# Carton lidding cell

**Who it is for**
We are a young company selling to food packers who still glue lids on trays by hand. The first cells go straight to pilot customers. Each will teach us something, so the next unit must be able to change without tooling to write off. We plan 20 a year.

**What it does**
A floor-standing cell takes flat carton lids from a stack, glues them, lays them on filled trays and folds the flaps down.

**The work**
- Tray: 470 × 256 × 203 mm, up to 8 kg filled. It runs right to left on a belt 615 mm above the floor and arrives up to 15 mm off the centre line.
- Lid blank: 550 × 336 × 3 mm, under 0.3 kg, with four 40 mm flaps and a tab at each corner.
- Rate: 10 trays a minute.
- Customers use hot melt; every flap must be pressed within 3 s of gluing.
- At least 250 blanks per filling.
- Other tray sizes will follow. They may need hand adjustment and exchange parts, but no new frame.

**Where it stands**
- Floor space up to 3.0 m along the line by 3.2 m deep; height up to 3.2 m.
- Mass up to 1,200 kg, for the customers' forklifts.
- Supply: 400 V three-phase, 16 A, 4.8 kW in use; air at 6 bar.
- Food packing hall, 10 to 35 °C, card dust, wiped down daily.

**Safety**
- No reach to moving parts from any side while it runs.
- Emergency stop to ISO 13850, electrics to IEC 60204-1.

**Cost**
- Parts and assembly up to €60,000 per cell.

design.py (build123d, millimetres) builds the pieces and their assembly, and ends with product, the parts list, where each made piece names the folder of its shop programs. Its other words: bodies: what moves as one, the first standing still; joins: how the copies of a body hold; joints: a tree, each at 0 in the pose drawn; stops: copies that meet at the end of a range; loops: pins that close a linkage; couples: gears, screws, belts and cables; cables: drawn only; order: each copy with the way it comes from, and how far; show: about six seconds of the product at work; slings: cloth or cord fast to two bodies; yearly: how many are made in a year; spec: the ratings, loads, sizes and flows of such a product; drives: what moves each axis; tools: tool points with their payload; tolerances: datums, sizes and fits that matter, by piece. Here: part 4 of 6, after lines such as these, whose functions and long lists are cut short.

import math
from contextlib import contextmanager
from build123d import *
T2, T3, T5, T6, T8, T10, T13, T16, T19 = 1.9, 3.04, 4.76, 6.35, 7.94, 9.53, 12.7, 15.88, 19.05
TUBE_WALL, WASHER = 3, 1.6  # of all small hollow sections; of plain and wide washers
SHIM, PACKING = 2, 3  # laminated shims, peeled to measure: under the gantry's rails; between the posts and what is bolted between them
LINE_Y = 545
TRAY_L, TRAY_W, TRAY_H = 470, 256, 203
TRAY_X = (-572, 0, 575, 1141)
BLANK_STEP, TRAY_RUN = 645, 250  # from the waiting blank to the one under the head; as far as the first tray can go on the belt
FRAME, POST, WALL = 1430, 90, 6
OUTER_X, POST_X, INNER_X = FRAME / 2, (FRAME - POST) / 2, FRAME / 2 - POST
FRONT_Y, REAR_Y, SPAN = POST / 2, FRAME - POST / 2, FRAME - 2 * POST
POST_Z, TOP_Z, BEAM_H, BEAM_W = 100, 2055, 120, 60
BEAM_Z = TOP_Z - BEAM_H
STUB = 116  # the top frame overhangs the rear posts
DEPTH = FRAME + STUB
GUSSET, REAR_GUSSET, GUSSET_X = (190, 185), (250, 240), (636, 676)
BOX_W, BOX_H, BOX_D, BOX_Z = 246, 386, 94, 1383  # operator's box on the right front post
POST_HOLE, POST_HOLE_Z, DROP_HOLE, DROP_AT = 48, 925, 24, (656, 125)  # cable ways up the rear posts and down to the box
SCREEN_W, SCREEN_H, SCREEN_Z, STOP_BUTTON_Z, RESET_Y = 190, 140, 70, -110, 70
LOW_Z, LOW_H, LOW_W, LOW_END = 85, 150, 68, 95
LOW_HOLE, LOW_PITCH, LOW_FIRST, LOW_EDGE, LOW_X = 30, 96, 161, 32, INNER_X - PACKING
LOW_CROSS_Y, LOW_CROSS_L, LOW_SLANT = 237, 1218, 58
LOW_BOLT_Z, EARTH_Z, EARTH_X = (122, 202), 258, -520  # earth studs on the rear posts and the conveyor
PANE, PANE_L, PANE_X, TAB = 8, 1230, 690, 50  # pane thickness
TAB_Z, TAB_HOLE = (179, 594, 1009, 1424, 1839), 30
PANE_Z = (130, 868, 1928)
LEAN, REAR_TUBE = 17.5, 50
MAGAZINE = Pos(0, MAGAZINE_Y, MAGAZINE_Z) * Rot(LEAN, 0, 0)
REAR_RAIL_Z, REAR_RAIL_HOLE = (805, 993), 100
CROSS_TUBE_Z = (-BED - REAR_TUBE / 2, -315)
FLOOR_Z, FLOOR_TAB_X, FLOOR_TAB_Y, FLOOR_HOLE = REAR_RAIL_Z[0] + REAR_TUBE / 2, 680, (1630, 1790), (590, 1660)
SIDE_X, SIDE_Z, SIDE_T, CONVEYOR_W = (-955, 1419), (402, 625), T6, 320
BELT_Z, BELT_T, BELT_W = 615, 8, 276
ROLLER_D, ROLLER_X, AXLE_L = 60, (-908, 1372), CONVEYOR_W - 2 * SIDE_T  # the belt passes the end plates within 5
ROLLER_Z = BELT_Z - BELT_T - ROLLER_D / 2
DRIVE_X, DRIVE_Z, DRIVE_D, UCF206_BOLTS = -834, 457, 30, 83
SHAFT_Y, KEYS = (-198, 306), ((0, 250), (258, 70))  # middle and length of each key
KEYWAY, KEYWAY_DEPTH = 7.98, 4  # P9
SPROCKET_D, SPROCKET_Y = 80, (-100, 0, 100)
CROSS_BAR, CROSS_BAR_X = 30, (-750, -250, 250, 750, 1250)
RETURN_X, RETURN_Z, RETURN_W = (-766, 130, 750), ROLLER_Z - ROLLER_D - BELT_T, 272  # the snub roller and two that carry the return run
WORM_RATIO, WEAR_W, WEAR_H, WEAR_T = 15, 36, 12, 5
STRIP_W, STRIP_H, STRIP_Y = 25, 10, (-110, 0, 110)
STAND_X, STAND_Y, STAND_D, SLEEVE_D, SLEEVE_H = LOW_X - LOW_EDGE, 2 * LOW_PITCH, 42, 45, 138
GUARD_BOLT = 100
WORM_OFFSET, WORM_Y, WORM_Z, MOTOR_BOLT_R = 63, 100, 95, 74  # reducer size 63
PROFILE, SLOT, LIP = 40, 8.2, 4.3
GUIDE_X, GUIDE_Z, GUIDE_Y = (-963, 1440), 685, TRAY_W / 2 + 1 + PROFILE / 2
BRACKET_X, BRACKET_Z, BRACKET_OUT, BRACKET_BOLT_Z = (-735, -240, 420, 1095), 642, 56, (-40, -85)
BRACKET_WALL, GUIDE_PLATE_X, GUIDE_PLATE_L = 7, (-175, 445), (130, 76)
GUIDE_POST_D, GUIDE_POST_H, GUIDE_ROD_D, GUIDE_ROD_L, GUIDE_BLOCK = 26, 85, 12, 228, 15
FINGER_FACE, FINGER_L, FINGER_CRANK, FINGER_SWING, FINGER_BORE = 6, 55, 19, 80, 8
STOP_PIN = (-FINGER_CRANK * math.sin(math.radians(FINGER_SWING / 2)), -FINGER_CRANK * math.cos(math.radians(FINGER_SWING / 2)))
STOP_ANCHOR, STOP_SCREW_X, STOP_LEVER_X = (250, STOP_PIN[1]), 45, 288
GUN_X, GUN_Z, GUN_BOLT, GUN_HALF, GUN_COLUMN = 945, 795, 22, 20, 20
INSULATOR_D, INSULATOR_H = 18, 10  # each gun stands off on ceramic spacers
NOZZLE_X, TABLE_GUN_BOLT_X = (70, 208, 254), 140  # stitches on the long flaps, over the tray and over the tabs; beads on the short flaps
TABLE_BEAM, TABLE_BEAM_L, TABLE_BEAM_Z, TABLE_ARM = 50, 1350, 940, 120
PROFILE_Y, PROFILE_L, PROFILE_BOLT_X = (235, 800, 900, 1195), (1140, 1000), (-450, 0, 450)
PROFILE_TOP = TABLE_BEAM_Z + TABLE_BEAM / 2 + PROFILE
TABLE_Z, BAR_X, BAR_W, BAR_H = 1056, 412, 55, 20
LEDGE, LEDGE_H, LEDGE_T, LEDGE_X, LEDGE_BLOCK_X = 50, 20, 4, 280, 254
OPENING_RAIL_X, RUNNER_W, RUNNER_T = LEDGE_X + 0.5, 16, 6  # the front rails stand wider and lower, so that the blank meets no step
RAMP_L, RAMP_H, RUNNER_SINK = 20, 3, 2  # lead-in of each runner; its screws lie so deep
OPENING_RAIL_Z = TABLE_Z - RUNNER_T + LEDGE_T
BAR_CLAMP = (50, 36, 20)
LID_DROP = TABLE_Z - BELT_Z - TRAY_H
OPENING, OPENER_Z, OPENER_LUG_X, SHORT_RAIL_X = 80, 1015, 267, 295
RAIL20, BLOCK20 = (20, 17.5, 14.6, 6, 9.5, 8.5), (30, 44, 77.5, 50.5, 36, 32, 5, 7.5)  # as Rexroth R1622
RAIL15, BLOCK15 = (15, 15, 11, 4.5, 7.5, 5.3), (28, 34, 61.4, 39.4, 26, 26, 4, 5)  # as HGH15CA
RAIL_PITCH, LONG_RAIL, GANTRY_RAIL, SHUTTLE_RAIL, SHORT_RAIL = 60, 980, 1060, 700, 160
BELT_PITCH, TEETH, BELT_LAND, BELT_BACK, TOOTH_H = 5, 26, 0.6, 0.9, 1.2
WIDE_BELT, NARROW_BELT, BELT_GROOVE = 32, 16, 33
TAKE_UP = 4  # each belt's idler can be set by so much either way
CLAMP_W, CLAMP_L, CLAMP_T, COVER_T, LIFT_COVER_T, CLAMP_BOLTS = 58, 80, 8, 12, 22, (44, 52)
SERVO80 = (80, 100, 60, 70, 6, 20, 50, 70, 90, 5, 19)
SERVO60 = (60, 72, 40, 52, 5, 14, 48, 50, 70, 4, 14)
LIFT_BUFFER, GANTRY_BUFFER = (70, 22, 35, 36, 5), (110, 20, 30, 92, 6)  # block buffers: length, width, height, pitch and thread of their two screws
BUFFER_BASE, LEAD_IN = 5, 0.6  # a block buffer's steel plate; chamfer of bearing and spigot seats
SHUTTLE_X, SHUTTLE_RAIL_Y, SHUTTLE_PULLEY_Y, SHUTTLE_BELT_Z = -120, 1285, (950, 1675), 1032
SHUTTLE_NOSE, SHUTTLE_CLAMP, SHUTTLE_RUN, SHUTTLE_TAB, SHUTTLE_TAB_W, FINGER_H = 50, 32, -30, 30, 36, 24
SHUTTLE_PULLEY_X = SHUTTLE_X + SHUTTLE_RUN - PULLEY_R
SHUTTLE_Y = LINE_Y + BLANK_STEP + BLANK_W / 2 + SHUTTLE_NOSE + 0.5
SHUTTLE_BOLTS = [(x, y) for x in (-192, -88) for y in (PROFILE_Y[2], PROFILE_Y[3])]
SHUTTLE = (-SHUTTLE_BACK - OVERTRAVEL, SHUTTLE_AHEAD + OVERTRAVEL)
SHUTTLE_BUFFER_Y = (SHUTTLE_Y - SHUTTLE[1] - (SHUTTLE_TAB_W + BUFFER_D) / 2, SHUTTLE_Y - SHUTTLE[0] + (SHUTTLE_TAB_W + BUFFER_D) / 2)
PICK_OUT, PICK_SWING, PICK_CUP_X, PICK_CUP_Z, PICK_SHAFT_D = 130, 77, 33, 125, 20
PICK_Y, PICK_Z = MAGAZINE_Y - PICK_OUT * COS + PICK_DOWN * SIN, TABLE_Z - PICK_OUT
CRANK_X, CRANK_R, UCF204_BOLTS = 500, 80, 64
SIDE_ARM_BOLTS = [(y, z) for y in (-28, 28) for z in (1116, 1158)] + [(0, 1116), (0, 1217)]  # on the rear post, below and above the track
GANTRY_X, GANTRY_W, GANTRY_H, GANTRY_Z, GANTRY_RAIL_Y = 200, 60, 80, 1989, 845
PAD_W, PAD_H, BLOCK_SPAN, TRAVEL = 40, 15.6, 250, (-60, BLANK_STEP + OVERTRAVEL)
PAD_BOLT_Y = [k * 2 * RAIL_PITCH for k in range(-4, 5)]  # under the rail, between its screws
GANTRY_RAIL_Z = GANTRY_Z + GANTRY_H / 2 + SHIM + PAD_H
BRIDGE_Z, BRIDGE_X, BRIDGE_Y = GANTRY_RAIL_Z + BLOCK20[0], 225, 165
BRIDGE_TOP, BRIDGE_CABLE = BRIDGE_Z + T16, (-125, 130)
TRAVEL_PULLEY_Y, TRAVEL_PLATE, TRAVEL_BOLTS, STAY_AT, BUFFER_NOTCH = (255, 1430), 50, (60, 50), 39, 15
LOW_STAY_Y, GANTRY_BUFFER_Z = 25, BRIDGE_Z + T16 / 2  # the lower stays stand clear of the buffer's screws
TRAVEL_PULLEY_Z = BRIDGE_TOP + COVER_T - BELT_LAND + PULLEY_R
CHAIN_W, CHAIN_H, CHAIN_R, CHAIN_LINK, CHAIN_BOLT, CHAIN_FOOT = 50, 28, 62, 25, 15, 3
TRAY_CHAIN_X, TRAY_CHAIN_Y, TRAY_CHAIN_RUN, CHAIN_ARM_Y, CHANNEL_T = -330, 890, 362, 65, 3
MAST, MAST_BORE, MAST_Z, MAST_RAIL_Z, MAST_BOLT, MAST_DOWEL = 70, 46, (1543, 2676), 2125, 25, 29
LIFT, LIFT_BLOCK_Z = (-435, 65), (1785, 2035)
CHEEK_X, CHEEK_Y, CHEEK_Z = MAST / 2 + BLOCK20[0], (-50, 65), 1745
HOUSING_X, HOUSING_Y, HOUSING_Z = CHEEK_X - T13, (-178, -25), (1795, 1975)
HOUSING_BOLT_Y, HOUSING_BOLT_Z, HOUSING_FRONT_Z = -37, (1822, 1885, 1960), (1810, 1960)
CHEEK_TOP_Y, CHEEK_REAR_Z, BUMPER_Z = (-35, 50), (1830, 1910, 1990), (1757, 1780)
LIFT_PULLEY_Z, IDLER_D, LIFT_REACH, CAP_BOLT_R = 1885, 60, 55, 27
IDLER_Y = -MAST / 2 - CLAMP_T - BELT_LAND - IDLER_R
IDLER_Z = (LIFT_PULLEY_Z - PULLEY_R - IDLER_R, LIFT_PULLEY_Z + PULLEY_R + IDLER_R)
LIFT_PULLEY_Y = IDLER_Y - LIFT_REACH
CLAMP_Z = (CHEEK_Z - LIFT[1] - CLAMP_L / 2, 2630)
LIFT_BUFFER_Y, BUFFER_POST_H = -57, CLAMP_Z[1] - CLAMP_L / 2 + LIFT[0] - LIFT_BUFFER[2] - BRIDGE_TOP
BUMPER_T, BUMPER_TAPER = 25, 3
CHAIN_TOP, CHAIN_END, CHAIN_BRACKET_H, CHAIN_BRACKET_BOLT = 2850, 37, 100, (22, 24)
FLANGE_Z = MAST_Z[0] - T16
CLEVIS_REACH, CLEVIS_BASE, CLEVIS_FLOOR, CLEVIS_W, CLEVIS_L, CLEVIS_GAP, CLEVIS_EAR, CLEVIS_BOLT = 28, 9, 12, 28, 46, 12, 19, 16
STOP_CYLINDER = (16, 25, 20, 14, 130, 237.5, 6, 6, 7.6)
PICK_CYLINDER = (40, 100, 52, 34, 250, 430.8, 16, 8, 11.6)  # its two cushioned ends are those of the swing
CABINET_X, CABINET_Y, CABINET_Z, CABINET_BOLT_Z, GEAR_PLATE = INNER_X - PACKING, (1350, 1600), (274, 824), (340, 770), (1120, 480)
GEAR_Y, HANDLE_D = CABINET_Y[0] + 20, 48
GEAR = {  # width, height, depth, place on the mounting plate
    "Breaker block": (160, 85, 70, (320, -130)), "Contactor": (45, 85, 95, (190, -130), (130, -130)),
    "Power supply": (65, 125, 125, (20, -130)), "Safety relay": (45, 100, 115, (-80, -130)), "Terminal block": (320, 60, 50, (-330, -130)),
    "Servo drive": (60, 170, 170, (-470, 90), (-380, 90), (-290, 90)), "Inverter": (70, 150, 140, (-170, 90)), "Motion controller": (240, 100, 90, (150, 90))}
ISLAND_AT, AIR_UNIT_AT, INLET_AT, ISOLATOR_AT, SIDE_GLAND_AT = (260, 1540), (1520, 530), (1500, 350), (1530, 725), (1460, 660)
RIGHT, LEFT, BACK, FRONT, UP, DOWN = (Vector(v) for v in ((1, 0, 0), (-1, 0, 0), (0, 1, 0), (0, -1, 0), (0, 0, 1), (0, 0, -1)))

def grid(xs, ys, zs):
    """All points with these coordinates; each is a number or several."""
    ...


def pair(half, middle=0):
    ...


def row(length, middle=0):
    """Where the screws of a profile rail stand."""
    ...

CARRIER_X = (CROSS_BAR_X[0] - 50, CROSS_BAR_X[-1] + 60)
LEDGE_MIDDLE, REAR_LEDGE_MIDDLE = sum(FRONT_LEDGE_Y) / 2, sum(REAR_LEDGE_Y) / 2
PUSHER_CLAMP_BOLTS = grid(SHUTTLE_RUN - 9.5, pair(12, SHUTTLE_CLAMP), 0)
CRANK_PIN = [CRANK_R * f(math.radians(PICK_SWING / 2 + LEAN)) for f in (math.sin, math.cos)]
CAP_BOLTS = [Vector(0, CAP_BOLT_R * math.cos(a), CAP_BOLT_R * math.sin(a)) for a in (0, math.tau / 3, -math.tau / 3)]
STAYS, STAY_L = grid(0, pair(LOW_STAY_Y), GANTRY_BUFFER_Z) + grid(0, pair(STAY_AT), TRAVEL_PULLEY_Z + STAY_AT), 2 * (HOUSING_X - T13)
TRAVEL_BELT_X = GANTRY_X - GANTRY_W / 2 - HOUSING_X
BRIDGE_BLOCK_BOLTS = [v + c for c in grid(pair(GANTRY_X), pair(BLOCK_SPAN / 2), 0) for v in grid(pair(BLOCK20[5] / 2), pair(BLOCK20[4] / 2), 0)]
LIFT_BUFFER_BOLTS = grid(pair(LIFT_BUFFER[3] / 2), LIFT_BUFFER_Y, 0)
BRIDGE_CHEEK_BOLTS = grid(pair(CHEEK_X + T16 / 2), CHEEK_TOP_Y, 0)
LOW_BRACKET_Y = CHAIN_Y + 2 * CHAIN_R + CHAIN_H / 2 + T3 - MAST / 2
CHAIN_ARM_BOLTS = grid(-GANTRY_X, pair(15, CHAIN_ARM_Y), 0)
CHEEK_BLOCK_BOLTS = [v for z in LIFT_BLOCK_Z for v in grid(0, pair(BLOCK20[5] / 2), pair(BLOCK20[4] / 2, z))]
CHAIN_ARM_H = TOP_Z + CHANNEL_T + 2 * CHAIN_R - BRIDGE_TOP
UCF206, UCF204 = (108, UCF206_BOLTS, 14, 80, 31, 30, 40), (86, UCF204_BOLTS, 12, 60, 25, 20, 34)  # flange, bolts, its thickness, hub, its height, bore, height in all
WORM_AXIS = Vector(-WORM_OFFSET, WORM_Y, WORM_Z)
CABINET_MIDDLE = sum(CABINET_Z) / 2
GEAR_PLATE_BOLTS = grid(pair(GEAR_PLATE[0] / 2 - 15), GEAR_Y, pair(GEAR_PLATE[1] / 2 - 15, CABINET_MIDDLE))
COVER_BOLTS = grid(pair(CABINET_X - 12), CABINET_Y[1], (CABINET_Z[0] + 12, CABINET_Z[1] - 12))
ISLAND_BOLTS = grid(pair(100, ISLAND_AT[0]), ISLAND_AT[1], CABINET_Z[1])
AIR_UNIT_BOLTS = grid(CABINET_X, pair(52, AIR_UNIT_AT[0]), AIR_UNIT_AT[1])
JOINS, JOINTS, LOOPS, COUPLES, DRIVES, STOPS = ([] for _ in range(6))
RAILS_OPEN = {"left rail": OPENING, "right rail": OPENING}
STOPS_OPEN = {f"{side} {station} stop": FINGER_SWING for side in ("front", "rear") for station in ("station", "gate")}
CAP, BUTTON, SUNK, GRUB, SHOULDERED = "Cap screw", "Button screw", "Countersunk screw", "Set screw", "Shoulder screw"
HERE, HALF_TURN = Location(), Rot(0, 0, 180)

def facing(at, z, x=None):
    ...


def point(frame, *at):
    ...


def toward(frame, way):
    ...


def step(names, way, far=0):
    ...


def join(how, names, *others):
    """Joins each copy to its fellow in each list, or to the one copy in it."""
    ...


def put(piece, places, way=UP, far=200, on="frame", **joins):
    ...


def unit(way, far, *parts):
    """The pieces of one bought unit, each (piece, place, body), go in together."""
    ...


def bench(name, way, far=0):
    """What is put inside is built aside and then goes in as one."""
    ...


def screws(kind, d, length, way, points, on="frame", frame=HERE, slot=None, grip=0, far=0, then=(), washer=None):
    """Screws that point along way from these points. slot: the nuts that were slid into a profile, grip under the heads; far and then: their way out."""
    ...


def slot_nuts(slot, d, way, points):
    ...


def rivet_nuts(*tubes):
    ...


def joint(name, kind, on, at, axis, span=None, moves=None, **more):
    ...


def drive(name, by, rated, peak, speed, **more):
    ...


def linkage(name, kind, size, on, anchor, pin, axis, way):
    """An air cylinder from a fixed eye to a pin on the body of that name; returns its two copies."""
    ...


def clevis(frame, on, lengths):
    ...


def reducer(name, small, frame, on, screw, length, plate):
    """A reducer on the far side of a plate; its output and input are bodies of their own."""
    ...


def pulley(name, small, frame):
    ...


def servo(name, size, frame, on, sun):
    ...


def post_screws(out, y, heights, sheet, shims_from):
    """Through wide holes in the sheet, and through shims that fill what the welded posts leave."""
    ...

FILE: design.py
def build_frame():
    """One TIG weldment, passivated by spray; the low frame is a second one."""
    feet = grid(pair(POST_X), (FRONT_Y, REAR_Y), 0)
    handed = lambda x, y, z=0: Pos(x, y, z) * (HALF_TURN if x < 0 else HERE)
    posts = {}
    for x, out in zip(pair(POST_X), (LEFT, RIGHT)):
        front, rear = put("Front post", [handed(x, FRONT_Y)], out, 200), put("Rear post", [handed(x, REAR_Y)], out, 200)
        posts[x] = front, rear
        beam = put("Top side beam", grid(x, FRAME / 2, BEAM_Z + BEAM_H / 2), weld=(front, rear))
        for post_, y in ((front, FRONT_Y), (rear, REAR_Y)):
            with bench(f"pad of {post_[0].lower()}", DOWN, 60):
                put("Nut M24", grid(x, y, POST_Z + T8), UP, 30, weld=put("Foot pad", grid(x, y, POST_Z), weld=post_))
        put("Post cap", grid(x, FRONT_Y, TOP_Z - T10), UP, 40, weld=front)
        posts[x] += (put("Rear post cap", grid(x, REAR_Y, TOP_Z - T10), UP, 40, weld=rear),)
        for post_, y, turn in ((front, POST, HERE), (rear, FRAME - POST, HALF_TURN)):
            for gusset_x in GUSSET_X:
                put("Gusset" if post_ is front else "Rear gusset", [Pos(out.X * gusset_x, y, BEAM_Z) * turn], toward(turn, BACK) + DOWN, 100, weld=(post_, beam))
            arm = put("Table arm", [Pos(out.X * (INNER_X + TABLE_BEAM / 2), y, TABLE_BEAM_Z) * turn * Pos(0, TABLE_ARM / 2)], -out, 100, weld=post_)
            put("Arm gusset", [Pos(out.X * GUSSET_X[0], y, TABLE_BEAM_Z - TABLE_BEAM / 2) * turn], -out, 100, weld=(post_, arm))
            posts[x] += (arm,)
            heights = [z for z in TAB_Z if (x, y, z) != (POST_X, POST, TAB_Z[3])]
            put("Guard tab", [Pos(out.X * (PANE_X - T8 / 2), y, z) * turn for z in heights], toward(turn, BACK), 100, weld=post_)
        stub = put("Beam stub", grid(x, FRAME + STUB / 2, BEAM_Z + BEAM_H / 2), BACK, weld=rear)
        put("Stub cap", grid(x, DEPTH - T5 / 2, BEAM_Z + BEAM_H / 2), BACK, 40, weld=stub)
        strut = put("Rear strut", [MAGAZINE * Pos(out.X * (OUTER_X - REAR_TUBE / 2), 0, 0)], out, 100, weld=stub)
        for piece, z in zip(("Lower rear rail", "Upper rear rail"), REAR_RAIL_Z):
            rail = put(piece, grid(out.X * (OUTER_X - REAR_TUBE / 2), FRAME, z), out, 100, weld=(rear, strut))
            if z == REAR_RAIL_Z[0]:
                put("Guard tab", [facing((out.X * FLOOR_TAB_X, y, FLOOR_Z + T8 / 2), UP.cross(-out), UP) for y in FLOOR_TAB_Y], -out, 100, weld=rail)
        posts[x] += (stub, strut)
    fronts, _, caps, front_arms, rear_arms, stubs, struts = zip(*posts.values())
    beams = put("Top cross beam", grid(0, BEAM_W / 2, BEAM_Z + BEAM_H / 2), weld=fronts), put("Top cross beam", grid(0, DEPTH - BEAM_W / 2, BEAM_Z + BEAM_H / 2), weld=stubs)
    put("Front table beam", grid(0, PROFILE_Y[0], TABLE_BEAM_Z), BACK, 100, weld=front_arms)
    put("Rear table beam", grid(0, PROFILE_Y[3], TABLE_BEAM_Z), FRONT, 100, weld=rear_arms)
    put("Gantry beam", grid(pair(GANTRY_X), 0, GANTRY_Z), weld=beams)
    put("Chain tray", grid(TRAY_CHAIN_X, 0, TOP_Z), weld=beams)
    tubes = [put("Magazine cross tube", [MAGAZINE * Pos(0, -REAR_TUBE / 2, z)], toward(MAGAZINE, BACK), weld=struts) for z in CROSS_TUBE_Z]
    box = put("Operator box", grid(INNER_X, POST + BOX_W / 2, BOX_Z), RIGHT, weld=fronts[1])
    put("Operator plate", grid(INNER_X + BOX_D, POST + BOX_W / 2, BOX_Z), RIGHT, 50, weld=box)
    rivet_nuts("Rear table beam-1", "Lower rear rail-1", "Lower rear rail-2", *struts[0], *struts[1], *tubes[0], *tubes[1])
    for x, out in zip(pair(INNER_X), (RIGHT, LEFT)):
        put(f"Grommet {POST_HOLE}", [facing((x, REAR_Y, POST_HOLE_Z), out)], out, 30, press=posts[math.copysign(POST_X, x)][1])
    put(f"Grommet {POST_HOLE}", grid(pair(POST_X), REAR_Y, TOP_Z - T10 + T6), UP, 30, press=caps[0] + caps[1])
    for z, way, wall in ((TOP_Z, UP, ["Top side beam-2"]), (BEAM_Z, DOWN, ["Top side beam-2"]), (BOX_Z + BOX_H / 2, UP, box)):
        put(f"Grommet {DROP_HOLE}", [facing((*DROP_AT, z), way)], way, 200, press=wall)
    for k, v in enumerate(feet, 1):
        with bench(f"foot {k}", DOWN, 80):
            put("Foot stem", [v], UP, 40, weld=put("Foot plate", [handed(v.X, v.Y)]))
            put("Thin nut M24", [v + UP * (POST_Z - 12)], UP, 90)

    with bench("low frame", FRONT, 1600):
        crosses = put("Low cross beam", [Pos(0, LOW_CROSS_Y, LOW_Z + LOW_H / 2), Pos(0, FRAME - LOW_CROSS_Y, LOW_Z + LOW_H / 2) * HALF_TURN])
        for out, flip in ((RIGHT, HERE), (LEFT, Rot(0, 180, 0))):
            side = put("Low side beam", [Pos(out.X * LOW_X, 0, LOW_Z + LOW_H / 2) * flip], out, 100, weld=(crosses[:1], crosses[1:]))
            for y, end, turn in ((FRONT_Y, FRONT, HERE), (REAR_Y, BACK, Rot(180, 0, 0))):
                put("Corner bracket", [Pos(out.X * LOW_X, y, sum(LOW_BOLT_Z) / 2) * flip * turn], end, 100, weld=side)
            put("Stand post", grid(out.X * STAND_X, pair(STAND_Y, LINE_Y), LOW_Z + LOW_H), UP, 50, weld=side)
    for v in feet:
        out = RIGHT if v.X > 0 else LEFT
        post_screws(out, v.Y, LOW_BOLT_Z, T3, FRONT if v.Y == FRONT_Y else BACK)


def guard_pane(piece, out, far, heights):
    put(piece, grid(out.X * (PANE_X + PANE / 2), 0, 0), out, far)
    holes = grid(out.X * (PANE_X + PANE), pair(SPAN / 2 - TAB_HOLE, FRAME / 2), [z for z in TAB_Z if heights[0] < z < heights[1]])
    screws(BUTTON, 8, 20, -out, [v for v in holes if (out, v.Y, v.Z) != (RIGHT, POST + TAB_HOLE, TAB_Z[3])], washer="Wide washer M8")


def build_conveyor():
    line, face, bed = Pos(0, LINE_Y, 0), CONVEYOR_W / 2, BELT_Z - BELT_T - WEAR_T
    shaft = line * facing((DRIVE_X, 0, DRIVE_Z), BACK, LEFT)  # its keys lie on top
    with bench("conveyor", [UP * 60, RIGHT * 2000]):
        rear = put("Conveyor rear side", grid(0, LINE_Y + face - SIDE_T / 2, 0))
        bars = put("Conveyor cross bar", grid(CROSS_BAR_X, LINE_Y, bed - STRIP_H - CROSS_BAR / 2), FRONT, 100, weld=rear)
        ends = put("Conveyor end", grid((SIDE_X[0] + T3, SIDE_X[1] - T3), LINE_Y, 0), FRONT, 100, weld=rear)
        front = put("Conveyor front side", grid(0, LINE_Y - face + SIDE_T / 2, 0), FRONT, 100)
        join("weld", bars + ends, front)
        put("Conveyor bearer", grid(pair(STAND_X), LINE_Y, SIDE_Z[0] - T13), DOWN, 50, weld=(front, rear))
        put("Strip carrier", grid(0, [LINE_Y + y for y in STRIP_Y], bed), UP, 60, weld=tuple([bar] for bar in bars))
        screws(CAP, 6, 10, FRONT, grid(EARTH_X, face, SIDE_Z[0] + 28), frame=line, washer="Wide washer M6")
        put("Wear strip", grid(0, [LINE_Y + y for y in STRIP_Y], bed), UP, 60)
        screws(SUNK, 5, 16, DOWN, grid(CARRIER_X[1] - 20, STRIP_Y, BELT_Z - BELT_T - 0.5), frame=line)
    put("Stand sleeve", grid(pair(STAND_X), pair(STAND_Y, LINE_Y), SIDE_Z[0]), UP, 240)
    for out in (LEFT, RIGHT):
        guard_pane("Lower guard", out, 800, PANE_Z[:2])

    gearbox = line * Pos(DRIVE_X, face, DRIVE_Z)
    motor_seat = gearbox * Pos(WORM_AXIS)
    sprockets = put("Sprocket", [shaft * Pos(0, 0, y) for y in SPROCKET_Y], [LEFT * 40, UP * 260], on="conveyor")
    with bench("drive shaft", FRONT, 600):
        put("Drive shaft", [shaft], on="conveyor")
        for middle, length in KEYS:
            put(f"Key {length}", [shaft * facing((0, DRIVE_D / 2 - KEYWAY_DEPTH, middle), BACK, UP)], UP, 20, "conveyor", press=["Drive shaft-1"])
    for name, x in zip(("head roller", "tail roller"), ROLLER_X):
        place = line * facing((x, 0, ROLLER_Z), BACK)
        roller, _ = unit(UP, 150, ("End roller", place, name), ("End roller axle", place, "frame"))
        joint(name, "hinge", "frame", place.position, FRONT)
        COUPLES.append({"follows": name, "drive": "conveyor", "between": [sprockets[1], roller], "belt": "Conveyor belt-1"})
    for way in (BACK, FRONT):
        screws(SUNK, 6, 20, way, grid(ROLLER_X, -way.Y * face, ROLLER_Z), frame=line)
    _, wheel, worm, case, _, rotor = unit(BACK, 200, ("Worm reducer", gearbox, "frame"), ("Worm wheel", shaft * Pos(0, 0, face + WORM_Y), "conveyor"), ("Worm", motor_seat, "conveyor rotor"),
                                          ("Conveyor motor", motor_seat, "frame"), ("Conveyor motor cowl", motor_seat, "frame"), ("Conveyor motor rotor", motor_seat, "conveyor rotor"))
    screws(CAP, 10, 20, BACK, grid(pair(UCF206_BOLTS / 2), -SIDE_T, pair(UCF206_BOLTS / 2)), frame=gearbox)
    bearing = line * facing((DRIVE_X, -face, DRIVE_Z), FRONT, UP)
    unit(FRONT, 80, ("Drive bearing", bearing, "frame"), ("Drive bearing insert", bearing, "conveyor"))
    bolts = grid(pair(UCF206_BOLTS / 2), pair(UCF206_BOLTS / 2), 0)
    screws(CAP, 10, 35, DOWN, [v + UP * UCF206[2] for v in bolts], frame=bearing)
    put("Lock nut M10", [bearing * facing(v + DOWN * SIDE_T, DOWN) for v in bolts], BACK, 25)
    screws(GRUB, 6, 6, LEFT, grid(DRIVE_D / 2 + 6, 0, UCF206[6] - 4.5), "conveyor", bearing)
    screws(GRUB, 6, 8, FRONT, grid(0, DRIVE_D / 2 + 11, [y + 15 for y in SPROCKET_Y]), "conveyor", shaft)
    for name, x in zip(("snub roller", "return roller 1", "return roller 2"), RETURN_X):
        place = line * facing((x, 0, RETURN_Z), BACK)
        roller, _ = unit([RIGHT * 10, DOWN * 160], 0, ("Return roller", place, name), ("Return roller axle", place, "frame"))
        joint(name, "hinge", "frame", place.position, FRONT)
        COUPLES.append({"follows": name, "drive": "conveyor", "between": [sprockets[1], roller], "belt": "Conveyor belt-1", "crossed": True})
    for way in (BACK, FRONT):
        screws(SUNK, 6, 20, way, grid(RETURN_X, -way.Y * face, RETURN_Z), frame=line, then=[UP * 300])
    joint("conveyor", "hinge", "frame", shaft.position, FRONT)
    joint("conveyor rotor", "hinge", "frame", motor_seat.position, UP)
    COUPLES.append({"follows": "conveyor rotor", "drive": "conveyor", "ratio": WORM_RATIO, "between": [worm, wheel], "unit": True})
    drive("conveyor", (case, rotor), 30, 60, 548)  # 0.38 m/s
    put("Conveyor belt", [line], "threaded")
    with bench("drive guard", [RIGHT * 420, DOWN * 60, FRONT * 900]):
        put("Nut M6", grid(-STAND_X, pair(GUARD_BOLT, LINE_Y), SIDE_Z[0] + T3), UP, 20, weld=put("Drive guard", grid(0, LINE_Y, SIDE_Z[0])))
    screws(CAP, 6, 25, UP, grid(-STAND_X, pair(GUARD_BOLT), SIDE_Z[0] - T13), frame=line)
    ahead = {**STOPS_OPEN, **RAILS_OPEN, "lid": LID_DROP}
    for k, x in enumerate(TRAY_X, 1):
        put("Tray", grid(x, LINE_Y, BELT_Z), UP, 300, f"tray {k}")
        joint(f"tray {k}", "slide", "frame", (x, LINE_Y, BELT_Z), LEFT, (0, TRAY_RUN), lifts_off=True, after=ahead)
        ahead = {**ahead, f"tray {k}": TRAY_RUN}

    for side, out in (("front", FRONT), ("rear", BACK)):
        turn = HERE if out == FRONT else HALF_TURN
        outer = LINE_Y + out.Y * (GUIDE_Y + PROFILE / 2)
        for x in BRACKET_X:
            bracket = Pos(x, LINE_Y + out.Y * face, BRACKET_Z) * turn
            put("Guide bracket", [bracket], out, 30)
            screws(CAP, 6, 16, BACK, grid(0, -BRACKET_WALL, BRACKET_BOLT_Z), frame=bracket, washer="Wide washer M6")
            put("Guide post", [bracket * Pos(0, -BRACKET_OUT, 0)], UP, 30)
            screws(CAP, 8, 20, UP, grid(0, -BRACKET_OUT, -BRACKET_WALL), frame=bracket, washer="Washer")
        put("Guide profile", grid(sum(GUIDE_X) / 2, LINE_Y + out.Y * GUIDE_Y, GUIDE_Z), RIGHT, 2600)
        slot = step([], RIGHT, 2500)
        put("Guide block", [facing((x, outer, GUIDE_Z), out, RIGHT) for x in BRACKET_X], UP, 80)
        put("Guide rod", [facing((x, outer + out.Y * GUIDE_BLOCK, GUIDE_Z), out) for x in BRACKET_X], out, 100)
        slot_nuts(slot, 8, -out, grid(BRACKET_X, outer, GUIDE_Z))
        put("Wing knob", grid(BRACKET_X, LINE_Y + out.Y * (face + BRACKET_OUT), GUIDE_Z + GUIDE_ROD_D / 2 + 40), UP, 60)
        for station, tray in zip(("station", "gate"), TRAY_X[1:3]):
            build_stop(f"{side} {station} stop", Vector(tray - TRAY_L / 2 - FINGER_FACE, LINE_Y + out.Y * GUIDE_Y, GUIDE_Z + PROFILE / 2), out, slot)
        column = Pos(GUN_X, outer, GUIDE_Z) * turn
        put("Gun column", [column], out, 40)
        screws(CAP, 6, 30, BACK, grid(pair(14), -GUN_COLUMN, 0), frame=column, slot=slot, grip=GUN_COLUMN)
        gun = column * Pos(25 + INSULATOR_H + GUN_HALF, -GUN_COLUMN / 2, GUN_Z - GUIDE_Z)
        put("Insulator", [gun * facing(v, LEFT) for v in grid(-GUN_HALF, 0, pair(GUN_BOLT))], toward(gun, RIGHT), 20)
        put("Glue gun", [gun], UP, 200)
        screws(CAP, 6, 60, LEFT, grid(GUN_HALF, 0, pair(GUN_BOLT)), frame=gun)
        put("Gun valve", [column * Pos(0, -GUN_COLUMN / 2, GUN_Z - GUIDE_Z + 45)], UP, 40)
        end = Pos(GUIDE_X[1], LINE_Y + out.Y * GUIDE_Y, GUIDE_Z) * Rot(0 if out == FRONT else 180, 0, 0)
        put("Guide flare", [end], RIGHT, 40)
        screws(BUTTON, 8, 16, LEFT, grid(T3, 0, 0), frame=end)
        if out == FRONT:
            for piece, x, length in zip(("Station plate", "Gate plate"), GUIDE_PLATE_X, GUIDE_PLATE_L):
                put(piece, grid(x, outer, GUIDE_Z), FRONT, 15)
                screws(SUNK, 5, 16, BACK, grid((x + 9, x + length - 43), outer - T5, GUIDE_Z), slot=slot, grip=T5)
        else:
            for x in (-560, 200, 1250):  # outfeed full, tray in station, tray arriving
                photocell(Pos(x, outer, GUIDE_Z) * turn, slot)


def photocell(frame, slot, looks=BACK):
    put("Photocell plate", [frame], toward(frame, FRONT), 30)
    screws(CAP, 6, 16, BACK, grid(pair(14), -T5, 0), frame=frame, slot=slot, grip=T5)
    put("Photocell", [frame * facing((0, -T5 / 2, 48), -looks)], toward(frame, -looks), 60)

def build_stop(name, pivot, out, slot):
    """The rear stops are the front ones with plate and finger turned over."""
    at = lambda x, y, z: pivot + Vector(x, -out.Y * y, z)
    flat = lambda z, t: Pos(at(0, 0, z)) if out == FRONT else Pos(at(0, 0, z + t)) * Rot(180, 0, 0)
    axis = UP * -out.Y
    put("Stop plate", [flat(0, T8)], UP, 30)
    screws(CAP, 6, 20, DOWN, [at(STOP_SCREW_X, 0, T8)], slot=slot, grip=T8)
    put("Clamping lever", [at(STOP_LEVER_X, 0, T8)], UP, 30)
    slot_nuts(slot, 6, DOWN, [at(STOP_LEVER_X, 0, 0)])
    with bench(f"{name} finger", UP, 30):
        finger = put("Stop finger", [flat(T8 + 0.03, T8)], on=name)
        put("Finger bush", [at(0, 0, T8 + 0.05)], UP, 20, name, press=finger)
    put("Thrust washer", [at(0, 0, 2 * T8 + 0.03)], UP, 30)
    screws(SHOULDERED, 6, 10, DOWN, [at(0, 0, T8 + 10)])
    put("Stop spacer", [at(*STOP_ANCHOR, T8)], UP, 30)
    eye = 2 * T8 + 4
    cylinder = linkage(name, "Stop", STOP_CYLINDER, "frame", at(*STOP_ANCHOR, eye), at(*STOP_PIN, eye), axis, [UP * 60])
    screws(SHOULDERED, 6, 8, DOWN, [at(*STOP_PIN, 2 * T8 + 8.03)], name)
    screws(SHOULDERED, 6, 16, DOWN, [at(*STOP_ANCHOR, T8 + 16)])
    joint(name, "hinge", "frame", at(0, 0, T8 + 4), axis, (0, FINGER_SWING))
    drive(name, cylinder, 1.5, 1.7, 400)


def build_cabinet():
    with bench("cabinet", [DOWN * 30, BACK * 1400]):
        put("Cabinet", [HERE])
        plate = Pos(0, GEAR_Y, CABINET_MIDDLE)
        put("Gear plate", [plate], BACK, 300)
        screws(CAP, 8, 16, FRONT, [v + BACK * T5 for v in GEAR_PLATE_BOLTS], washer="Wide washer M8")
        for name, (_, high, _, *places) in GEAR.items():
            put(name, [plate * Pos(x, T5, z) for x, z in places], BACK, 260)
            screws(CAP, 5, 10, FRONT, [v for x, z in places for v in grid(x, T5 + 4, pair(high / 2 + 8, z))], frame=plate)
    for out in (LEFT, RIGHT):
        post_screws(out, REAR_Y, CABINET_BOLT_Z, 2, FRONT)
        screws(CAP, 6, 10, out, grid(out.X * INNER_X, REAR_Y, EARTH_Z), far=220, then=[BACK * 900], washer="Wide washer M6")
    put("Valve island", grid(*ISLAND_AT, CABINET_Z[1]), UP, 40)
    screws(CAP, 5, 12, DOWN, [v + UP * 6 for v in ISLAND_BOLTS])
    put("Air unit", grid(CABINET_X, *AIR_UNIT_AT), RIGHT, 120)
    screws(CAP, 5, 12, LEFT, [v + RIGHT * 6 for v in AIR_UNIT_BOLTS])
    put("Mains inlet", [facing((CABINET_X, *INLET_AT), RIGHT)], RIGHT, 120)
    switch = facing((CABINET_X, *ISOLATOR_AT), RIGHT, BACK)  # worked from the cell's right side
    put("Isolator handle", [switch], RIGHT, 120)
    put("Isolator", [switch * Pos(0, 0, -2)], [LEFT * 40, BACK * 150])
    put("Cabinet cover", [HERE], BACK, 100)
    screws(BUTTON, 6, 12, FRONT, [v + BACK * 2 for v in COVER_BOLTS])
    face = Pos(INNER_X + BOX_D + T5, POST + BOX_W / 2, BOX_Z)
    for name, y in (("Reset", RESET_Y), ("Stop", 0)):
        button = face * facing((0, y, STOP_BUTTON_Z), RIGHT)
        put(f"{name} button", [button], RIGHT, 40)
        put(f"{name} contacts", [button * Pos(0, 0, -T5)], [LEFT * 20, UP * (SCREEN_Z - STOP_BUTTON_Z) + FRONT * y, RIGHT * 120])
    put("Touch panel", [face * Pos(0, 0, SCREEN_Z)], RIGHT, 70)
    screws(BUTTON, 4, 10, LEFT, grid(6, pair(SCREEN_W / 2 - 7), pair(SCREEN_H / 2 - 7, SCREEN_Z)), frame=face)


def build_picker():
    axis = Pos(0, PICK_Y, PICK_Z) * Rot(LEAN, 0, 0)
    crank_x = CRANK_X - T19 / 2 - 6
    with bench("picker", [FRONT * 200, UP * 300]):
        put("Picker shaft", [axis], on="picker")
        for piece, x in (("Picker arm", PICK_CUP_X), ("Picker arm", -PICK_CUP_X), ("Picker crank", crank_x)):
            hub = put(piece, [axis * Pos(x, 0, 0)], RIGHT * math.copysign(1, x), 700, "picker")
            put("Cross pin", [axis * facing((x, -20, 0), BACK)], toward(axis, FRONT), 50, "picker", press=hub)
        cups = [MAGAZINE * facing((x, 0, PICK_CUP_Z), FRONT) for x in pair(PICK_CUP_X)]
        put("Cup holder", cups, toward(MAGAZINE, BACK), 120, "picker")
        put("Suction cup", cups, toward(MAGAZINE, BACK), 20, "picker")
        for out in (LEFT, RIGHT):
            bearing = facing((out.X * (INNER_X - T13), PICK_Y, PICK_Z), -out, UP)
            unit(out, 60, ("Picker bearing", bearing, "frame"), ("Picker bearing insert", bearing, "picker"))
            screws(GRUB, 6, 6, LEFT, grid(PICK_SHAFT_D / 2 + 6, 0, UCF204[6] - 4.5), "picker", bearing)
    for out in (LEFT, RIGHT):
        put("Picker side arm", grid(out.X * (INNER_X - T13 / 2), 0, 0), [FRONT * 300, UP * 400])
        screws(CAP, 6, 20, out, [(out.X * (INNER_X - T13), REAR_Y + y, z) for y, z in SIDE_ARM_BOLTS])
        screws(CAP, 10, 25, out, grid(out.X * (INNER_X - T13 - UCF204[2]), pair(UCF204_BOLTS / 2, PICK_Y), pair(UCF204_BOLTS / 2, PICK_Z)), far=60, then=[FRONT * 250, UP * 450])
    base = facing((CRANK_X, PROFILE_Y[3] + TABLE_BEAM / 2, TABLE_BEAM_Z), BACK, RIGHT)
    clevis(base, "frame", (20, 20))
    pin = point(axis, CRANK_X, *CRANK_PIN)
    cylinder = linkage("picker", "Picker", PICK_CYLINDER, "frame", point(base, 0, 0, CLEVIS_REACH), pin, RIGHT, [UP * 30, RIGHT * 40, UP * 30, FRONT * 200, UP * 300])
    screws(SHOULDERED, 8, 20, LEFT, grid(CLEVIS_W / 2, 0, CLEVIS_REACH), frame=base)
    screws(SHOULDERED, 8, 12, LEFT, [pin + RIGHT * 6], "picker")
    joint("picker", "hinge", "frame", axis.position, RIGHT, (0, PICK_SWING))
    drive("picker", cylinder, 37, 47, 160)


def build_table():
    top, slots = PROFILE_TOP, []
    for y in PROFILE_Y[::-1]:
        outer = y in (PROFILE_Y[0], PROFILE_Y[3])
        put("Long table profile" if outer else "Short table profile", grid(0, y, top - PROFILE / 2), LEFT, 1400)
        slots.insert(0, step([], LEFT, 1200))
        if outer:
            screws(CAP, 6, 12, UP, grid(PROFILE_BOLT_X, y, TABLE_BEAM_Z + TABLE_BEAM / 2 - TUBE_WALL), slot=slots[0], grip=TUBE_WALL, far=70)
        if y == PROFILE_Y[2]:  # this gun glues all four flaps from below, as the head takes the blank to the tray
            gun = Pos(0, y - PROFILE / 2 - INSULATOR_H - GUN_HALF, top - PROFILE / 2)
            put("Insulator", [gun * facing(v, BACK) for v in grid(pair(TABLE_GUN_BOLT_X), GUN_HALF, 0)], FRONT, 20)
            put("Table gun", [gun], UP, 160)
            screws(CAP, 6, 60, BACK, grid(pair(TABLE_GUN_BOLT_X), -GUN_HALF, 0), frame=gun, slot=slots[0], grip=2 * GUN_HALF + INSULATOR_H)
        put("Bar spacer", grid(pair(BAR_X), y, top), UP, 40)
    put("Table bar", grid(pair(BAR_X), 0, TABLE_Z), UP, 60)
    for y, slot in zip(PROFILE_Y, slots):
        screws(CAP, 6, 60, DOWN, grid(pair(15, -BAR_X) + pair(15, BAR_X), y, TABLE_Z), slot=slot, grip=TABLE_Z - top)
    clamps = grid(pair(BAR_X + (BAR_W + BAR_CLAMP[0]) / 2), PROFILE_Y[0], top)
    put("Bar clamp", clamps, UP, 30)
    put("Clamping grip", [v + UP * BAR_CLAMP[2] for v in clamps], UP, 40)
    slot_nuts(slots[0], 6, DOWN, clamps)
    photocell(facing((150, PROFILE_Y[3], top), BACK, RIGHT), slots[3], FRONT)

    for name, out in (("left rail", LEFT), ("right rail", RIGHT)):
        x, turn = out.X, HERE if out == RIGHT else HALF_TURN
        put("Short rail", grid(x * SHORT_RAIL_X, PROFILE_Y[:2], top), UP, 40)
        for y, slot in zip(PROFILE_Y, slots[:2]):
            screws(CAP, 4, 20, DOWN, grid(row(SHORT_RAIL, x * SHORT_RAIL_X), y, top + RAIL15[1] - RAIL15[5]), slot=slot, grip=RAIL15[1] - RAIL15[5])
        put("Rail block 15", grid(x * LEDGE_BLOCK_X, PROFILE_Y[:2], top), -out, 90, name)
        put("Block riser", grid(x * LEDGE_BLOCK_X, PROFILE_Y[:2], top + BLOCK15[0]), UP, 30, name)
        put("Opening rail", [Pos(x * OPENING_RAIL_X, LEDGE_MIDDLE, OPENING_RAIL_Z) * turn], UP, 40, name)
        put("Blank runner", grid(x * (LEDGE_BLOCK_X - BLOCK15[4] / 2), LEDGE_MIDDLE, TABLE_Z), UP, 40, name)
        holes = zip(pair(BLOCK15[4] / 2, LEDGE_BLOCK_X), (TABLE_Z - RUNNER_SINK, OPENING_RAIL_Z))
        screws(SUNK, 4, 25, DOWN, [v for out_x, z in holes for y in PROFILE_Y[:2] for v in grid(x * out_x, pair(BLOCK15[5] / 2, y), z)], name)
        put("Opener lug", grid(x * OPENER_LUG_X, LINE_Y, TABLE_Z - RUNNER_T), DOWN, 50, name)
        screws(SUNK, 4, 12, DOWN, grid(x * OPENER_LUG_X, pair(10, LINE_Y), OPENING_RAIL_Z), name)
        put("Opener bracket", grid(x * BAR_X, LINE_Y, TABLE_Z - BAR_H), DOWN, 50)
        screws(CAP, 6, 30, DOWN, grid(x * BAR_X, pair(16, LINE_Y), TABLE_Z))
        nose = facing((x * (BAR_X + T13 / 2), LINE_Y, OPENER_Z), -out)
        cylinder = unit(out, 180, ("Opener cylinder", nose, "frame"), ("Opener cylinder rod", nose * Pos(0, 0, OPENING), name))
        joint(name, "slide", "frame", (x * LEDGE_BLOCK_X, LINE_Y, top + BLOCK15[0]), out, (0, OPENING))
        drive(name, cylinder, 158, 188, 400)
        put("Rail riser", grid(x * LEDGE_BLOCK_X, PROFILE_Y[2:], top), UP, 60)
        put("Rear blank rail", [Pos(x * LEDGE_X, REAR_LEDGE_MIDDLE, TABLE_Z) * turn], UP, 40)
        for y, slot in zip(PROFILE_Y[2:], slots[2:]):
            screws(SUNK, 5, 60, DOWN, grid(pair(BLOCK15[4] / 2, x * LEDGE_BLOCK_X), y, TABLE_Z), slot=slot, grip=TABLE_Z - top)

    bed = top + T13
    put("Shuttle bed", grid(0, 0, top), UP, 80)
    for y, slot in zip(PROFILE_Y[2:], slots[2:]):
        screws(SUNK, 6, 25, DOWN, [(*v, bed) for v in SHUTTLE_BOLTS if v[1] == y], slot=slot, grip=T13)
    along = Rot(0, 0, 90)
    put("Shuttle rail", [Pos(SHUTTLE_X, SHUTTLE_RAIL_Y, bed) * along], UP, 60)
    screws(CAP, 4, 20, DOWN, grid(SHUTTLE_X, row(SHUTTLE_RAIL, SHUTTLE_RAIL_Y), bed + RAIL15[1] - RAIL15[5]))
    put("Rail block 15", [Pos(SHUTTLE_X, SHUTTLE_Y, bed) * along], FRONT, 520, "shuttle")
    seat = facing((SHUTTLE_PULLEY_X, SHUTTLE_PULLEY_Y[1], top), UP, FRONT)
    sun = reducer("shuttle", True, seat, "frame", SUNK, 20, T13)
    loop = seat * Pos(0, 0, SHUTTLE_BELT_Z - top)
    wheel, motor = pulley("shuttle", True, loop), servo("shuttle", SERVO60, seat, "frame", sun)
    far = loop * Pos(SHUTTLE_PULLEY_Y[1] - SHUTTLE_PULLEY_Y[0], 0, 0)
    idler, _ = unit(UP, 50, ("Shuttle idler", far, "shuttle idler"), ("Shuttle idler axle", far, "frame"))
    screws(CAP, 8, 40, DOWN, grid(0, TAKE_UP, NARROW_BELT / 2 + 5.5), frame=far)
    belt = put("Shuttle belt", [loop], "threaded")
    carriage = Pos(SHUTTLE_X, SHUTTLE_Y, bed + BLOCK15[0])
    clamp = put("Shuttle clamp", [carriage], UP, 50, "shuttle")
    put("Insert", [point(carriage, v) for v in PUSHER_CLAMP_BOLTS], UP, 20, "shuttle", press=clamp)  # melted in
    pusher = put("Pusher", [carriage], UP, 50, "shuttle")
    screws(BUTTON, 4, 8, DOWN, grid(pair(BLOCK15[5] / 2), pair(BLOCK15[4] / 2), T3), "shuttle", carriage, washer="Small washer")
    screws(BUTTON, 4, 10, DOWN, [v + UP * T3 for v in PUSHER_CLAMP_BOLTS], "shuttle", carriage)
    buffers = put("Buffer", grid(SHUTTLE_X + SHUTTLE_TAB, SHUTTLE_BUFFER_Y, bed), UP, 40)
    joint("shuttle", "slide", "frame", point(carriage, 0, 0, 0), FRONT, SHUTTLE)
    joint("shuttle idler", "hinge", "frame", far.position, UP)
    belt_axis("shuttle", wheel[0], clamp[0], belt[0], [("shuttle idler", idler)])
    STOPS.extend({"joint": "shuttle", "at": at, "between": [pusher[0], buffer]} for at, buffer in zip(SHUTTLE[::-1], buffers))
    drive("shuttle", motor, 280, 840, 800)


def belt_axis(name, wheel, clamp, belt, idlers=()):
    """A turn of the pulley draws the belt's clamp on by its teeth."""
    COUPLES.append({"follows": f"{name} pulley", "drive": name, "ratio": 360 / (TEETH * BELT_PITCH), "between": [wheel, clamp], "belt": belt})
    COUPLES.extend({"follows": body, "drive": f"{name} pulley", "between": [wheel, idler], "belt": belt} for body, idler in idlers)


def chain_bolts(points, way, sheet, on, frame=HERE, then=()):
    """The nuts lie on the bracket's side, so that the heads leave the chain's inside smooth."""
    screws(BUTTON, 5, 14, -way, [p + way * (sheet + CHAIN_FOOT) for p in points], on, frame, far=40)
    put("Lock nut M5", [frame * facing(p, -way) for p in points], [toward(frame, -way) * 30, *then], on=on)


def outboard_bearing(name, loop, wheel, on):
    """The journal is pressed into the pulley and the bearing onto the journal, by its inner ring; the plate slides over the outer ring."""
    out = toward(loop, UP)
    journal = put("Pulley journal", [loop * Pos(0, 0, 3)], out, 40, f"{name} pulley", press=wheel)
    ring = loop * Pos(0, 0, HOUSING_X - T13)
    inner, _ = unit(out, 30, ("Bearing inner ring", ring, f"{name} pulley"), ("Bearing outer ring", ring, on))
    join("press", [inner], journal)


def bearing_cap(frame, on):
    put("Bearing cap", [frame], toward(frame, RIGHT), 20, on)
    screws(CAP, 4, 12, LEFT, [v + RIGHT * T5 for v in CAP_BOLTS], on, frame)


def block_buffer(piece, size, frame, on, screw, way):
    """Screwed on through its face; returns its copy."""
    buffer = put(piece, [frame], way, 45, on)
    screws(CAP, size[4], screw, DOWN, grid(pair(size[3] / 2), 0, BUFFER_BASE), on, frame, far=screw + size[2])
    return buffer


def build_gantry():
    axis, along = Pos(0, LINE_Y, 0), Rot(0, 0, 90)
    seats = grid(pair(GANTRY_X), [GANTRY_RAIL_Y + y for y in PAD_BOLT_Y], GANTRY_Z + GANTRY_H / 2)
    put("Rail shim", seats, UP, 20)  # peeled until both pads lie in one plane within 0.05
    put("Rail pad", grid(pair(GANTRY_X), GANTRY_RAIL_Y, GANTRY_RAIL_Z - PAD_H), UP, 60)
    screws(SUNK, 6, 25, DOWN, [v + UP * (SHIM + PAD_H - 0.5) for v in seats])
    put("Gantry rail", [Pos(x, GANTRY_RAIL_Y, GANTRY_RAIL_Z) * along for x in pair(GANTRY_X)], UP, 60)  # the second is set parallel to the first in its wide holes
    screws(CAP, 5, 20, DOWN, grid(pair(GANTRY_X), row(GANTRY_RAIL, GANTRY_RAIL_Y), GANTRY_RAIL_Z + RAIL20[1] - RAIL20[5]))
    for y in pair(BLOCK_SPAN / 2, LINE_Y)[::-1]:
        put("Rail block 20", [Pos(x, y, GANTRY_RAIL_Z) * along for x in pair(GANTRY_X)], [FRONT * (y - 250), UP * 80], on="carriage")

    seat = axis * facing((-HOUSING_X, LIFT_PULLEY_Y, LIFT_PULLEY_Z), RIGHT, BACK)
    loop = seat * Pos(0, 0, HOUSING_X)
    clamps = [axis * facing((0, -MAST / 2 - CLAMP_T, z), FRONT, RIGHT) for z in CLAMP_Z]
    with bench("mast and carriage", UP, 700):
        put("Mast", [axis], on="mast")
        for out in (LEFT, RIGHT):
            put("Long rail", [axis * facing((out.X * MAST / 2, 0, MAST_RAIL_Z), out, UP)], out, 40, "mast")
            screws(CAP, 5, 20, -out, grid(out.X * (MAST / 2 + RAIL20[1] - RAIL20[5]), 0, row(LONG_RAIL, MAST_RAIL_Z)), "mast", axis)
            for z in LIFT_BLOCK_Z:
                put("Rail block 20", [axis * facing((out.X * MAST / 2, 0, z), out, UP)], UP, 950, "carriage")
        put("Dowel", grid(pair(MAST_DOWEL), LINE_Y, MAST_Z[0] - 12), DOWN, 30, "mast", press=["Mast-1"])
        put("Mast flange", grid(0, LINE_Y, FLANGE_Z), DOWN, 40, "mast")
        screws(CAP, 8, 30, UP, grid(pair(MAST_BOLT), pair(MAST_BOLT), FLANGE_Z), "mast", axis)
        with bench("lift drive", FRONT, 200):
            put("Lift motor plate", [axis * Pos(T13 / 2 - HOUSING_X, 0, 0)], on="carriage")
            sun = reducer("lift", False, seat, "carriage", CAP, 20, T13)
            wheel = pulley("lift", False, loop)
            outboard_bearing("lift", loop, wheel, "carriage")
            idlers = []
            for name, z in zip(("lower idler", "upper idler"), IDLER_Z):
                place = axis * facing((0, IDLER_Y, z), RIGHT)
                idlers.append((name, unit(RIGHT, 100, ("Lift idler", place, name), ("Lift idler axle", place, "carriage"))[0]))
                joint(name, "hinge", "carriage", place.position, RIGHT)
            put("Lift bearing plate", [axis * Pos(HOUSING_X - T13 / 2, 0, 0)], RIGHT, 40, "carriage")
            for out in (LEFT, RIGHT):
                screws(BUTTON, 8, 25, -out, grid(out.X * HOUSING_X, IDLER_Y, IDLER_Z), "carriage", axis, washer="Washer")
            bearing_cap(axis * Pos(HOUSING_X, LIFT_PULLEY_Y, LIFT_PULLEY_Z), "carriage")
        for out in (LEFT, RIGHT):
            put("Carriage spacer", [axis * Pos(out.X * (HOUSING_X + T10 / 2), 0, 0)], out, 40, "carriage")
            put("Carriage shim", [axis * Pos(out.X * (CHEEK_X - (T13 - T10) / 2), 0, 0)], out, 40, "carriage")
            put("Carriage cheek", [axis * Pos(out.X * (CHEEK_X + T16 / 2), 0, 0)], out, 60, "carriage")
            screws(CAP, 5, 22, -out, [v + out * (CHEEK_X + T16) for v in CHEEK_BLOCK_BOLTS], "carriage", axis)
            screws(CAP, 8, 40, -out, grid(out.X * (CHEEK_X + T16), HOUSING_BOLT_Y, HOUSING_BOLT_Z), "carriage", axis)
        put("Carriage back", [axis * Pos(0, CHEEK_Y[1], 0)], BACK, 40, "carriage")
        screws(CAP, 6, 20, FRONT, grid(pair(CHEEK_X + T16 / 2), CHEEK_Y[1] + T10, CHEEK_REAR_Z), "carriage", axis)
        put("Bumper plate", [axis * Pos(0, CHEEK_Y[0], 0)], FRONT, 160, "carriage")
        screws(CAP, 6, 35, BACK, grid(pair(CHEEK_X + T16 / 2), CHEEK_Y[0] - BUMPER_T, BUMPER_Z), "carriage", axis)
        low_buffer = block_buffer("Lift buffer", LIFT_BUFFER, axis * facing((0, LIFT_BUFFER_Y, CHEEK_Z + LIFT_BUFFER[2]), DOWN, RIGHT), "carriage", 16, DOWN)
        with bench("bridge", UP, 650):
            put("Bridge", [axis * Pos(0, 0, BRIDGE_Z)], on="carriage")
            put("Buffer post", [axis * Pos(v + UP * BRIDGE_TOP) for v in LIFT_BUFFER_BOLTS], UP, 20, "carriage")
            high_buffer = block_buffer("Lift buffer", LIFT_BUFFER, axis * Pos(0, LIFT_BUFFER_Y, BRIDGE_TOP + BUFFER_POST_H), "carriage", 45, UP)
        screws(CAP, 8, 30, DOWN, [v + UP * BRIDGE_TOP for v in BRIDGE_CHEEK_BOLTS], "carriage", axis)
        plates = put("Clamp plate", [c * Pos(0, 0, -CLAMP_T) for c in clamps], FRONT, 60, "mast")
        belt = unit("threaded", 0, ("Lift belt", loop, "mast"), ("Lift belt loop", loop, "carriage"))
        covers = put("Lift clamp cover", [c * Pos(0, 0, LIFT_COVER_T) * Rot(0, 180, 0) for c in clamps], FRONT, 60, "mast")
        for clamp in clamps:
            screws(CAP, 5, 40, DOWN, grid(pair(CLAMP_BOLTS[0] / 2), pair(CLAMP_BOLTS[1] / 2), LIFT_COVER_T), "mast", clamp)
        put("Housing front", [axis * Pos(0, HOUSING_Y[0], 0)], FRONT, 30, "carriage")
        screws(SUNK, 5, 16, BACK, grid(pair(HOUSING_X - T13 / 2), HOUSING_Y[0] - T6, HOUSING_FRONT_Z), "carriage", axis)
    screws(CAP, 5, 22, DOWN, [v + UP * BRIDGE_TOP for v in BRIDGE_BLOCK_BOLTS], "carriage", axis)
    drive("lift", servo("lift", SERVO80, seat, "carriage", sun), 700, 2100, 1250, brake=True)
    joint("travel", "slide", "frame", (0, LINE_Y, BRIDGE_Z), BACK, TRAVEL, "carriage")
    joint("lift", "slide", "carriage", (0, LINE_Y, LIFT_PULLEY_Z), UP, LIFT, "mast")  # from buffer to buffer; the controller stops sooner over a tray or the table
    belt_axis("lift", wheel[0], plates[0], belt[1])
    COUPLES.extend({"follows": name, "drive": "lift", "between": [idler, belt[0]], "friction": True} for name, idler in idlers)  # they roll on the belt's back
    STOPS.extend([{"joint": "lift", "at": LIFT[1], "between": [covers[0], low_buffer[0]]}, {"joint": "lift", "at": LIFT[0], "between": [covers[1], high_buffer[0]]}])

    face, (front, rear) = GANTRY_X - GANTRY_W / 2, TRAVEL_PULLEY_Y
    for piece, y in (("Travel idler plate", front), ("Travel motor plate", rear)):
        put(piece, grid(face, y, 0), UP, 240)
        bolts = grid(face - T13, pair(TRAVEL_BOLTS[0] / 2, y), pair(TRAVEL_BOLTS[1] / 2, GANTRY_Z))
        screws(CAP, 8, 90, RIGHT, bolts, washer="Washer")
        put("Lock nut M8", [facing(v + RIGHT * (T13 + GANTRY_W), RIGHT) for v in bolts], RIGHT, 30)
        put("Travel stay", [facing(v + (face - T13, y, 0), LEFT) for v in STAYS], LEFT, 20)
        screws(SUNK, 6, 25, LEFT, [v + (face, y, 0) for v in STAYS])
    seat = facing((face, rear, TRAVEL_PULLEY_Z), LEFT, FRONT)
    loop = seat * Pos(0, 0, HOUSING_X)
    sun = reducer("travel", False, seat, "frame", CAP, 20, T13)
    wheel = pulley("travel", False, loop)
    outboard_bearing("travel", loop, wheel, "frame")
    drive("travel", servo("travel", SERVO80, seat, "frame", sun), 520, 1560, 1250, brake=True)
    far = loop * Pos(rear - front, 0, 0)
    idler, _ = unit(LEFT, 80, ("Travel idler", far, "travel idler"), ("Travel idler axle", far, "frame"))
    joint("travel idler", "hinge", "frame", far.position, LEFT)
    clamp = axis * Pos(TRAVEL_BELT_X, 0, BRIDGE_TOP)
    put("Clamp cover", [clamp], UP, 40, "carriage")
    belt = put("Travel belt", [loop], "threaded")
    inner = face - T13 - STAY_L
    for piece, y in (("Travel axle plate", front), ("Travel bearing plate", rear)):
        put(piece, grid(inner, y, 0), LEFT, 30)
        screws(CAP, 6, 25, RIGHT, [v + (inner - T13, y, 0) for v in STAYS])
    for x, way in ((face, LEFT), (inner - T13, RIGHT)):
        screws(BUTTON, 8, 25, way, grid(x, front, TRAVEL_PULLEY_Z), washer="Washer")
    bearing_cap(Pos(inner - T13, rear, TRAVEL_PULLEY_Z) * Rot(0, 180, 0), "frame")
    plate = put("Clamp plate", [clamp * Pos(0, 0, COVER_T + CLAMP_T) * Rot(0, 180, 0)], [UP * 12, RIGHT * 80], on="carriage")
    screws(CAP, 5, 30, DOWN, grid(pair(CLAMP_BOLTS[0] / 2), pair(CLAMP_BOLTS[1] / 2), COVER_T + CLAMP_T), "carriage", clamp)
    belt_axis("travel", wheel[0], plate[0], belt[0], [("travel idler", idler)])
    for y, way, end in zip(TRAVEL_PULLEY_Y, (BACK, FRONT), TRAVEL):
        buffer = block_buffer("Gantry buffer", GANTRY_BUFFER, facing((TRAVEL_BELT_X, y + way.Y * TRAVEL_PLATE, GANTRY_BUFFER_Z), way, RIGHT), "frame", 16, way)
        STOPS.append({"joint": "travel", "at": end, "between": ["Bridge-1", buffer[0]]})

    brackets = ((axis * Pos(0, 0, MAST_Z[1]), "mast"), (axis * Pos(0, LOW_BRACKET_Y, BRIDGE_TOP) * HALF_TURN, "carriage"))
    for frame, on in brackets:
        put("Chain bracket", [frame], UP, 60, on)
        screws(CAP, 6, 16, DOWN, grid(pair(CHAIN_BRACKET_BOLT[0]), CHAIN_BRACKET_BOLT[1], T3), on, frame)
    put("Mast chain", [axis], UP, 750, "mast")
    for frame, on in brackets:
        chain_bolts(grid(pair(CHAIN_BOLT), -MAST / 2, CHAIN_END + 12), BACK, T3, on, frame)
    put("Chain arm", [axis * Pos(0, 0, BRIDGE_TOP)], UP, 120, "carriage")
    screws(CAP, 6, 16, DOWN, [v + UP * (BRIDGE_TOP + T3) for v in CHAIN_ARM_BOLTS], "carriage", axis)
    put("Gantry chain", grid(TRAY_CHAIN_X, 0, 0), "threaded")
    chain_bolts(grid(pair(CHAIN_BOLT, TRAY_CHAIN_X), TRAY_CHAIN_Y - 12, TOP_Z), UP, CHANNEL_T, "frame", then=[DOWN * 400, FRONT * 1000])
    chain_bolts(grid(pair(CHAIN_BOLT, TRAY_CHAIN_X), LINE_Y + CHAIN_ARM_Y, BRIDGE_TOP + CHAIN_ARM_H - T3), UP, T3, "carriage")
